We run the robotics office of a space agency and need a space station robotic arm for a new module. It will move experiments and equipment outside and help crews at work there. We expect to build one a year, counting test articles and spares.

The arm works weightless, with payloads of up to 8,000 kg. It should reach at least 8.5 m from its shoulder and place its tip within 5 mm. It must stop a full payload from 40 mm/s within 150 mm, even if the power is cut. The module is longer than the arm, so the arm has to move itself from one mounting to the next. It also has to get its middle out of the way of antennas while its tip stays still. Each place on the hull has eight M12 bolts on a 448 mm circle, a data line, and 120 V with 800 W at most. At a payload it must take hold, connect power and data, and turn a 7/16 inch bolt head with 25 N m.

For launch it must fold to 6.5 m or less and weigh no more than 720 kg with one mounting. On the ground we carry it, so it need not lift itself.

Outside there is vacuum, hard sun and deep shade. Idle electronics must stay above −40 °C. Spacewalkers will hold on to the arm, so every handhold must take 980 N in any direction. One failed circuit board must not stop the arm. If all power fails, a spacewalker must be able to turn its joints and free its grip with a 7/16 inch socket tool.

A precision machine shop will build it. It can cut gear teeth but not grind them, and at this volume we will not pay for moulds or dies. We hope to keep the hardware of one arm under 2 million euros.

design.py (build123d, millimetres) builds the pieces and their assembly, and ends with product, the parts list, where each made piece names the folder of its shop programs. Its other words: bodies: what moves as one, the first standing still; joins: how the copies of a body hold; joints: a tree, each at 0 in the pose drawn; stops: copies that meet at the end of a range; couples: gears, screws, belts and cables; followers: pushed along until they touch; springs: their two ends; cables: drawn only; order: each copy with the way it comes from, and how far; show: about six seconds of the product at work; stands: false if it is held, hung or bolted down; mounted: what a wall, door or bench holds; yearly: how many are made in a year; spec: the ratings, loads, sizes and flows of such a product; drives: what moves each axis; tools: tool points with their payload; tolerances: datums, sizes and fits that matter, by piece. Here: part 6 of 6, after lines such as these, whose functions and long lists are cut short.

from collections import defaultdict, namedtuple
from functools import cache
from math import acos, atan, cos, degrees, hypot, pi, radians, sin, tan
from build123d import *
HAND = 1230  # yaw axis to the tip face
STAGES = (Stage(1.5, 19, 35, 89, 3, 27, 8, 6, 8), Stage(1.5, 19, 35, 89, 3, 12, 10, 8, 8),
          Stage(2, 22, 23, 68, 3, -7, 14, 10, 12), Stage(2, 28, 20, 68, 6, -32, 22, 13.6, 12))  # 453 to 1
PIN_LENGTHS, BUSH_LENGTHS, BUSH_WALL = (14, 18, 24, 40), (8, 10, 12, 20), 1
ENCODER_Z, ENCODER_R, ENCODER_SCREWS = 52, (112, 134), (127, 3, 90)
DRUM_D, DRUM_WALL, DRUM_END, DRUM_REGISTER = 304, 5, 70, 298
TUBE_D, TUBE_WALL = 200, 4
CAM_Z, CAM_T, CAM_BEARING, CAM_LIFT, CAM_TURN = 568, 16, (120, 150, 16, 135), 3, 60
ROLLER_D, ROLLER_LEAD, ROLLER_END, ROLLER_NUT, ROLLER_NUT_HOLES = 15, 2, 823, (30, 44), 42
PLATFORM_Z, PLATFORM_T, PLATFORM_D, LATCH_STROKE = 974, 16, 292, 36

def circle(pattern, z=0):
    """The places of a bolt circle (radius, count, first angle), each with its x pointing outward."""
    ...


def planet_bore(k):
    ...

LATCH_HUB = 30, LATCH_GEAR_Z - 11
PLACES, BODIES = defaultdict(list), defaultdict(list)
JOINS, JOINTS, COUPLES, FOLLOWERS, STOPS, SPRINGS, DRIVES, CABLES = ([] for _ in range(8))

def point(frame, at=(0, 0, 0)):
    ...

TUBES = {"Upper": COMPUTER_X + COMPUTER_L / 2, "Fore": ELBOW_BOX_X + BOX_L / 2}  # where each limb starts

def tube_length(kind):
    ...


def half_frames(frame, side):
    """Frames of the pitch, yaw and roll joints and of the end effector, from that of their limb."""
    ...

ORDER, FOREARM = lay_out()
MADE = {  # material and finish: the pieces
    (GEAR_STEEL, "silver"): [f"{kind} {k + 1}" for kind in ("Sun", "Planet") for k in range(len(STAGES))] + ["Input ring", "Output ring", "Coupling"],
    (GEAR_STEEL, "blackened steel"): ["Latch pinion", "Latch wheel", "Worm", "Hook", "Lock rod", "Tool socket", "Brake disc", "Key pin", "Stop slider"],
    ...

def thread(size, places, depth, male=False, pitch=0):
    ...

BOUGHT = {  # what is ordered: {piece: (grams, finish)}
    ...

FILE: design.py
    "foil heater 30 V 15 W with thermostat and thermal fuse, fused lead": {"Box heater": (8, "#c8761e plastic")},
    "inductive proximity switch 4 x 10, shielded, 0.8 mm range on all metals, side lead, 5 V": {"Edge switch": (1, "stainless steel")},
    "inductive proximity switch 4 x 6, shielded, 0.8 mm range on all metals, side lead, 5 V": {"Hinge switch": (0.7, "stainless steel")},
    "inductive limit switch, 4 mm range on all metals, 5 V": {"Limit switch": (3, "black plastic")},
    "strain gauge bridge with amplifier, 5 V, serial output": {"Strain gauge": (0.3, "#c8761e plastic")},
    "DC-DC converter 120 V to 30 V, 300 W, fused, with an isolated remote switch": {"Converter": (260, "black anodised aluminium")},
    "latching two-pole DC contactor 120 V 15 A, closing and opening coils 30 V 3 W, auxiliary contact": {"Contactor": (110, "black plastic")},
    "thermal gap pad 120 x 24 x 10, 5 W/mK, low outgassing": {"Gap pad": (85, "#8fa0b4 plastic")},
    "bevel gearbox 1:1, flanged, hexagon bore and shaft": {"Bevel case": (560, "aluminium"), "Bevel wheel": (35, "steel"), "Bevel shaft": (380, "stainless steel")},
    "two-phase brushless motor 52 mm with gearhead, power-off brake and Hall sensors, 30 V 40 W, 4 N m, 8 N m at peak": {"Gearmotor": (850, "black anodised aluminium"), "Gearmotor shaft": (40, "steel")},
    "two-phase brushless motor 52 mm with gearhead, power-off brake and Hall sensors, 30 V 40 W, 4.6 N m, 5 N m at 2 A": {"Latch gearmotor": (850, "black anodised aluminium"), "Latch gearmotor shaft": (60, "steel")},
    "two-phase brushless motor 52 mm with gearhead, power-off brake and Hall sensors, 30 V 40 W, 30 N m, 45 N m at peak": {"Tool gearmotor": (980, "black anodised aluminium"), "Tool gearmotor shaft": (110, "steel")},
    "PTFE-lined plain bush 17 x 19 x 20": {"Crank bush": (9, "bronze")},
    "forged pad eye 46 x 7, stainless 17-4PH, hardened": {"Tether eye": (76, "brass")},
    "bonded blanket button 16, stainless": {"Blanket stud": (2, "stainless steel")},
    "planetary roller screw 15 x 2": {"Roller screw": (470, "steel"), "Roller nut": (220, "steel")},
    "self-aligning circular plug, 26 mm": {"Plug": (40, "gold")},
    "self-aligning circular socket, 26 mm": {"Base socket": (50, "gold")},
    "blind-mate circular plug, 16 mm": {"Camera plug": (8, "gold")},
    "blind-mate circular socket, 16 mm, floating insert": {"Camera socket": (6, "gold")},
    "monochrome camera module with lens, 550 x 288, 30 V 5 W": {"Camera module": (600, "black anodised aluminium")},
    "laser diode lamp, 30 V 2 W": {"Lamp": (60, "black anodised aluminium")},
    "mirror-tile radiator panel 192 x 186": {"Box radiator": (330, "#3a2a20 paint")},
    "mirror-tile radiator panel 346 x 166": {"Computer radiator": (530, "#3a2a20 paint")},
    "mirror-tile radiator panel 316 x 332": {"Hand radiator": (960, "#2a1c18 paint")},
    **{f"PTFE-lined plain bush {stage.pin} x {planet_bore(k)} x {BUSH_LENGTHS[k]}": {f"Planet bush {k + 1}": (round(0.026 * stage.pin * BUSH_LENGTHS[k]), "bronze")} for k, stage in enumerate(STAGES)},
    **{f"carbon fibre tube {TUBE_D} x {TUBE_WALL} x {tube_length(kind):.0f}": {f"{kind} limb tube": (round(tube_length(kind) * 3.95), "#1c2030 plastic")} for kind in TUBES},
}
STANDARD = {"Screw M": "ISO4762 M", "Button screw M": "ISO7380 M", "Set screw M": "ISO4026 M", "Thin nut M": "ISO4035 M", "Dowel ": "ISO2338 "}

PIECES = {piece: {"folder": piece.lower().replace(" ", "_"), "material": material, "finish": finish} for (material, finish), pieces in MADE.items() for piece in pieces}
PIECES |= {piece: {"bought": name, "grams": grams, "finish": finish} for name, parts in BOUGHT.items() for piece, (grams, finish) in parts.items()}
PIECES |= {piece: {"bought": piece.replace(kind, norm), "finish": "stainless steel"} for piece in PLACES for kind, norm in STANDARD.items() if piece.startswith(kind)}
PIECES["Wave spring"]["flexible"] = True
PIECES["Encoder disc"]["threads"] = thread(4, circle(ENCODER_SCREWS, DRUM_END), 13)
PIECES["Roller screw"]["threads"] = thread(12, [Pos(0, 0, LATCH_HUB[1] + 1)], LATCH_HUB[1] + 1 - ROLLER_END, True, 1)

product = {
    "name": "European Robotic Arm",
    "yearly": 1,
    "pieces": PIECES,
    "bodies": dict(BODIES),
    "joins": JOINS,
    "joints": JOINTS,
    "stops": STOPS,
    "couples": COUPLES,
    "followers": FOLLOWERS,
    "springs": SPRINGS,
    "drives": DRIVES,
    # The payload is a weightless mass: 550 N m stop 8000 kg from 0.045 m/s within 150 mm at full reach, once the joint's play is taken up. On the ground the arm cannot carry even itself
    "tools": [{"on": "Nose-2", "at": point(half_frames(FOREARM, "wrist")[3], (0, 0, HAND)), "payload_kg": 8000}],
    # Supply: 120 V, 7 A from the base point, through the foot's plug and contactor and the ribbon coils of all seven joints to ten fused converters.
    #   An end effector is latched when its three seat switches see the fixture, its platform is home and the gauges of all three hooks feel the preload. Only then
    #   does its board pulse the contactor's closing coil; it pulses the opening coil, and reads the auxiliary contact open, before it lets go. So a free hand's plug is dead.
    # Each converter gives 30 V, 10 A to one board, which makes 5 V, 0.5 A and 3.3 V, 0.5 A, and fuses the feeds of its brakes, its heaters and its camera.
    #   Each box has a main and a spare board; the spare has its own converter, windings, read station and wires. A select pair from the base point runs beside the bus,
    #   as bare copper through every board, to the converters' remote switches (J1). A converter is off while its switch is driven forward, and the spares' are wired
    #   crossed: so the station picks the main or the spare boards by the pair's polarity, whatever has failed. An end effector's one converter is always on.
    #   The two boards share a joint's heater and switches, and feed them through diodes, so that neither powers the other. In a box each converter also feeds a heater of its own.
    # Bus: one twisted pair from the base point to the computer boards, and from board to board. The video pair runs beside it; a board powers its camera and lamps,
    #   and puts them on that pair by a relay, only while the computer picks that camera.
    #   The computer's second bus and stop input (J5) are not led through the joints: the station uses the arm's bus
    # Wrist box, outlets J5 to J7: one loom each to the connector blocks of roll, yaw and pitch. Elbow box, J6: the loom to the elbow's block.
    #   A loom carries the motor's two phases (a DRV8871 and a current sensor each, 1.75 A at stall), the brake (switched on both sides, 0.67 A to lift, then pulsed) and the heater (a MOSFET),
    #   the resolver (excited by an amplifier, read about a mid rail), and encoder, limit switches and brake switch (inputs).
    # End effector, J5: latch motor, the platform's three switches and the hooks' gauges; J6: socket tool and the three seat switches; J7: lock motor and the sensor's
    #   six gauge amplifiers; each of the three feeds a heater. J8: the contactor's two coils (a MOSFET each) and its auxiliary contact.
    # Stop: the station opens the 120 V; all seven brakes then close by their springs.
    "cables": CABLES,
    "order": ORDER,
    "tolerances": {"together": [["Carrier 4", "Flex plate"]]},
    "stands": False,
    "mounted": ["Base cup-1"],
    "show": [
        {"move": {"shoulder roll": 40, "shoulder yaw": 12, "shoulder pitch": -15, "elbow": -55, "wrist pitch": 70, "wrist yaw": 30, "wrist roll": 190, "hand latch": LATCH_STROKE}, "seconds": 2.4},
        {"move": {"hand latch": 0, "hand lock": CAM_TURN, "hand tool": 360}, "seconds": 0.8},
        {"move": {"shoulder roll": 0, "shoulder yaw": 0, "shoulder pitch": -30, "elbow": -5, "wrist pitch": 10, "wrist yaw": 0}, "seconds": 1.8},
    ],
    "spec": {"grams": 643000,  # the arm's 630 kg, and 13 kg estimated for the base point
             "loads": [{"joint": "elbow", "newton_metres": 550}, {"joint": "wrist roll", "newton_metres": 550}, {"on": "Long rail-1", "newtons": 980}],
             "volts": 120, "watts": 800, "hot": {f"{piece}-{k + 1}": 50 for piece in ("Heater", "Hand heater", "Box heater") for k in range(len(PLACES[piece]))}},
}
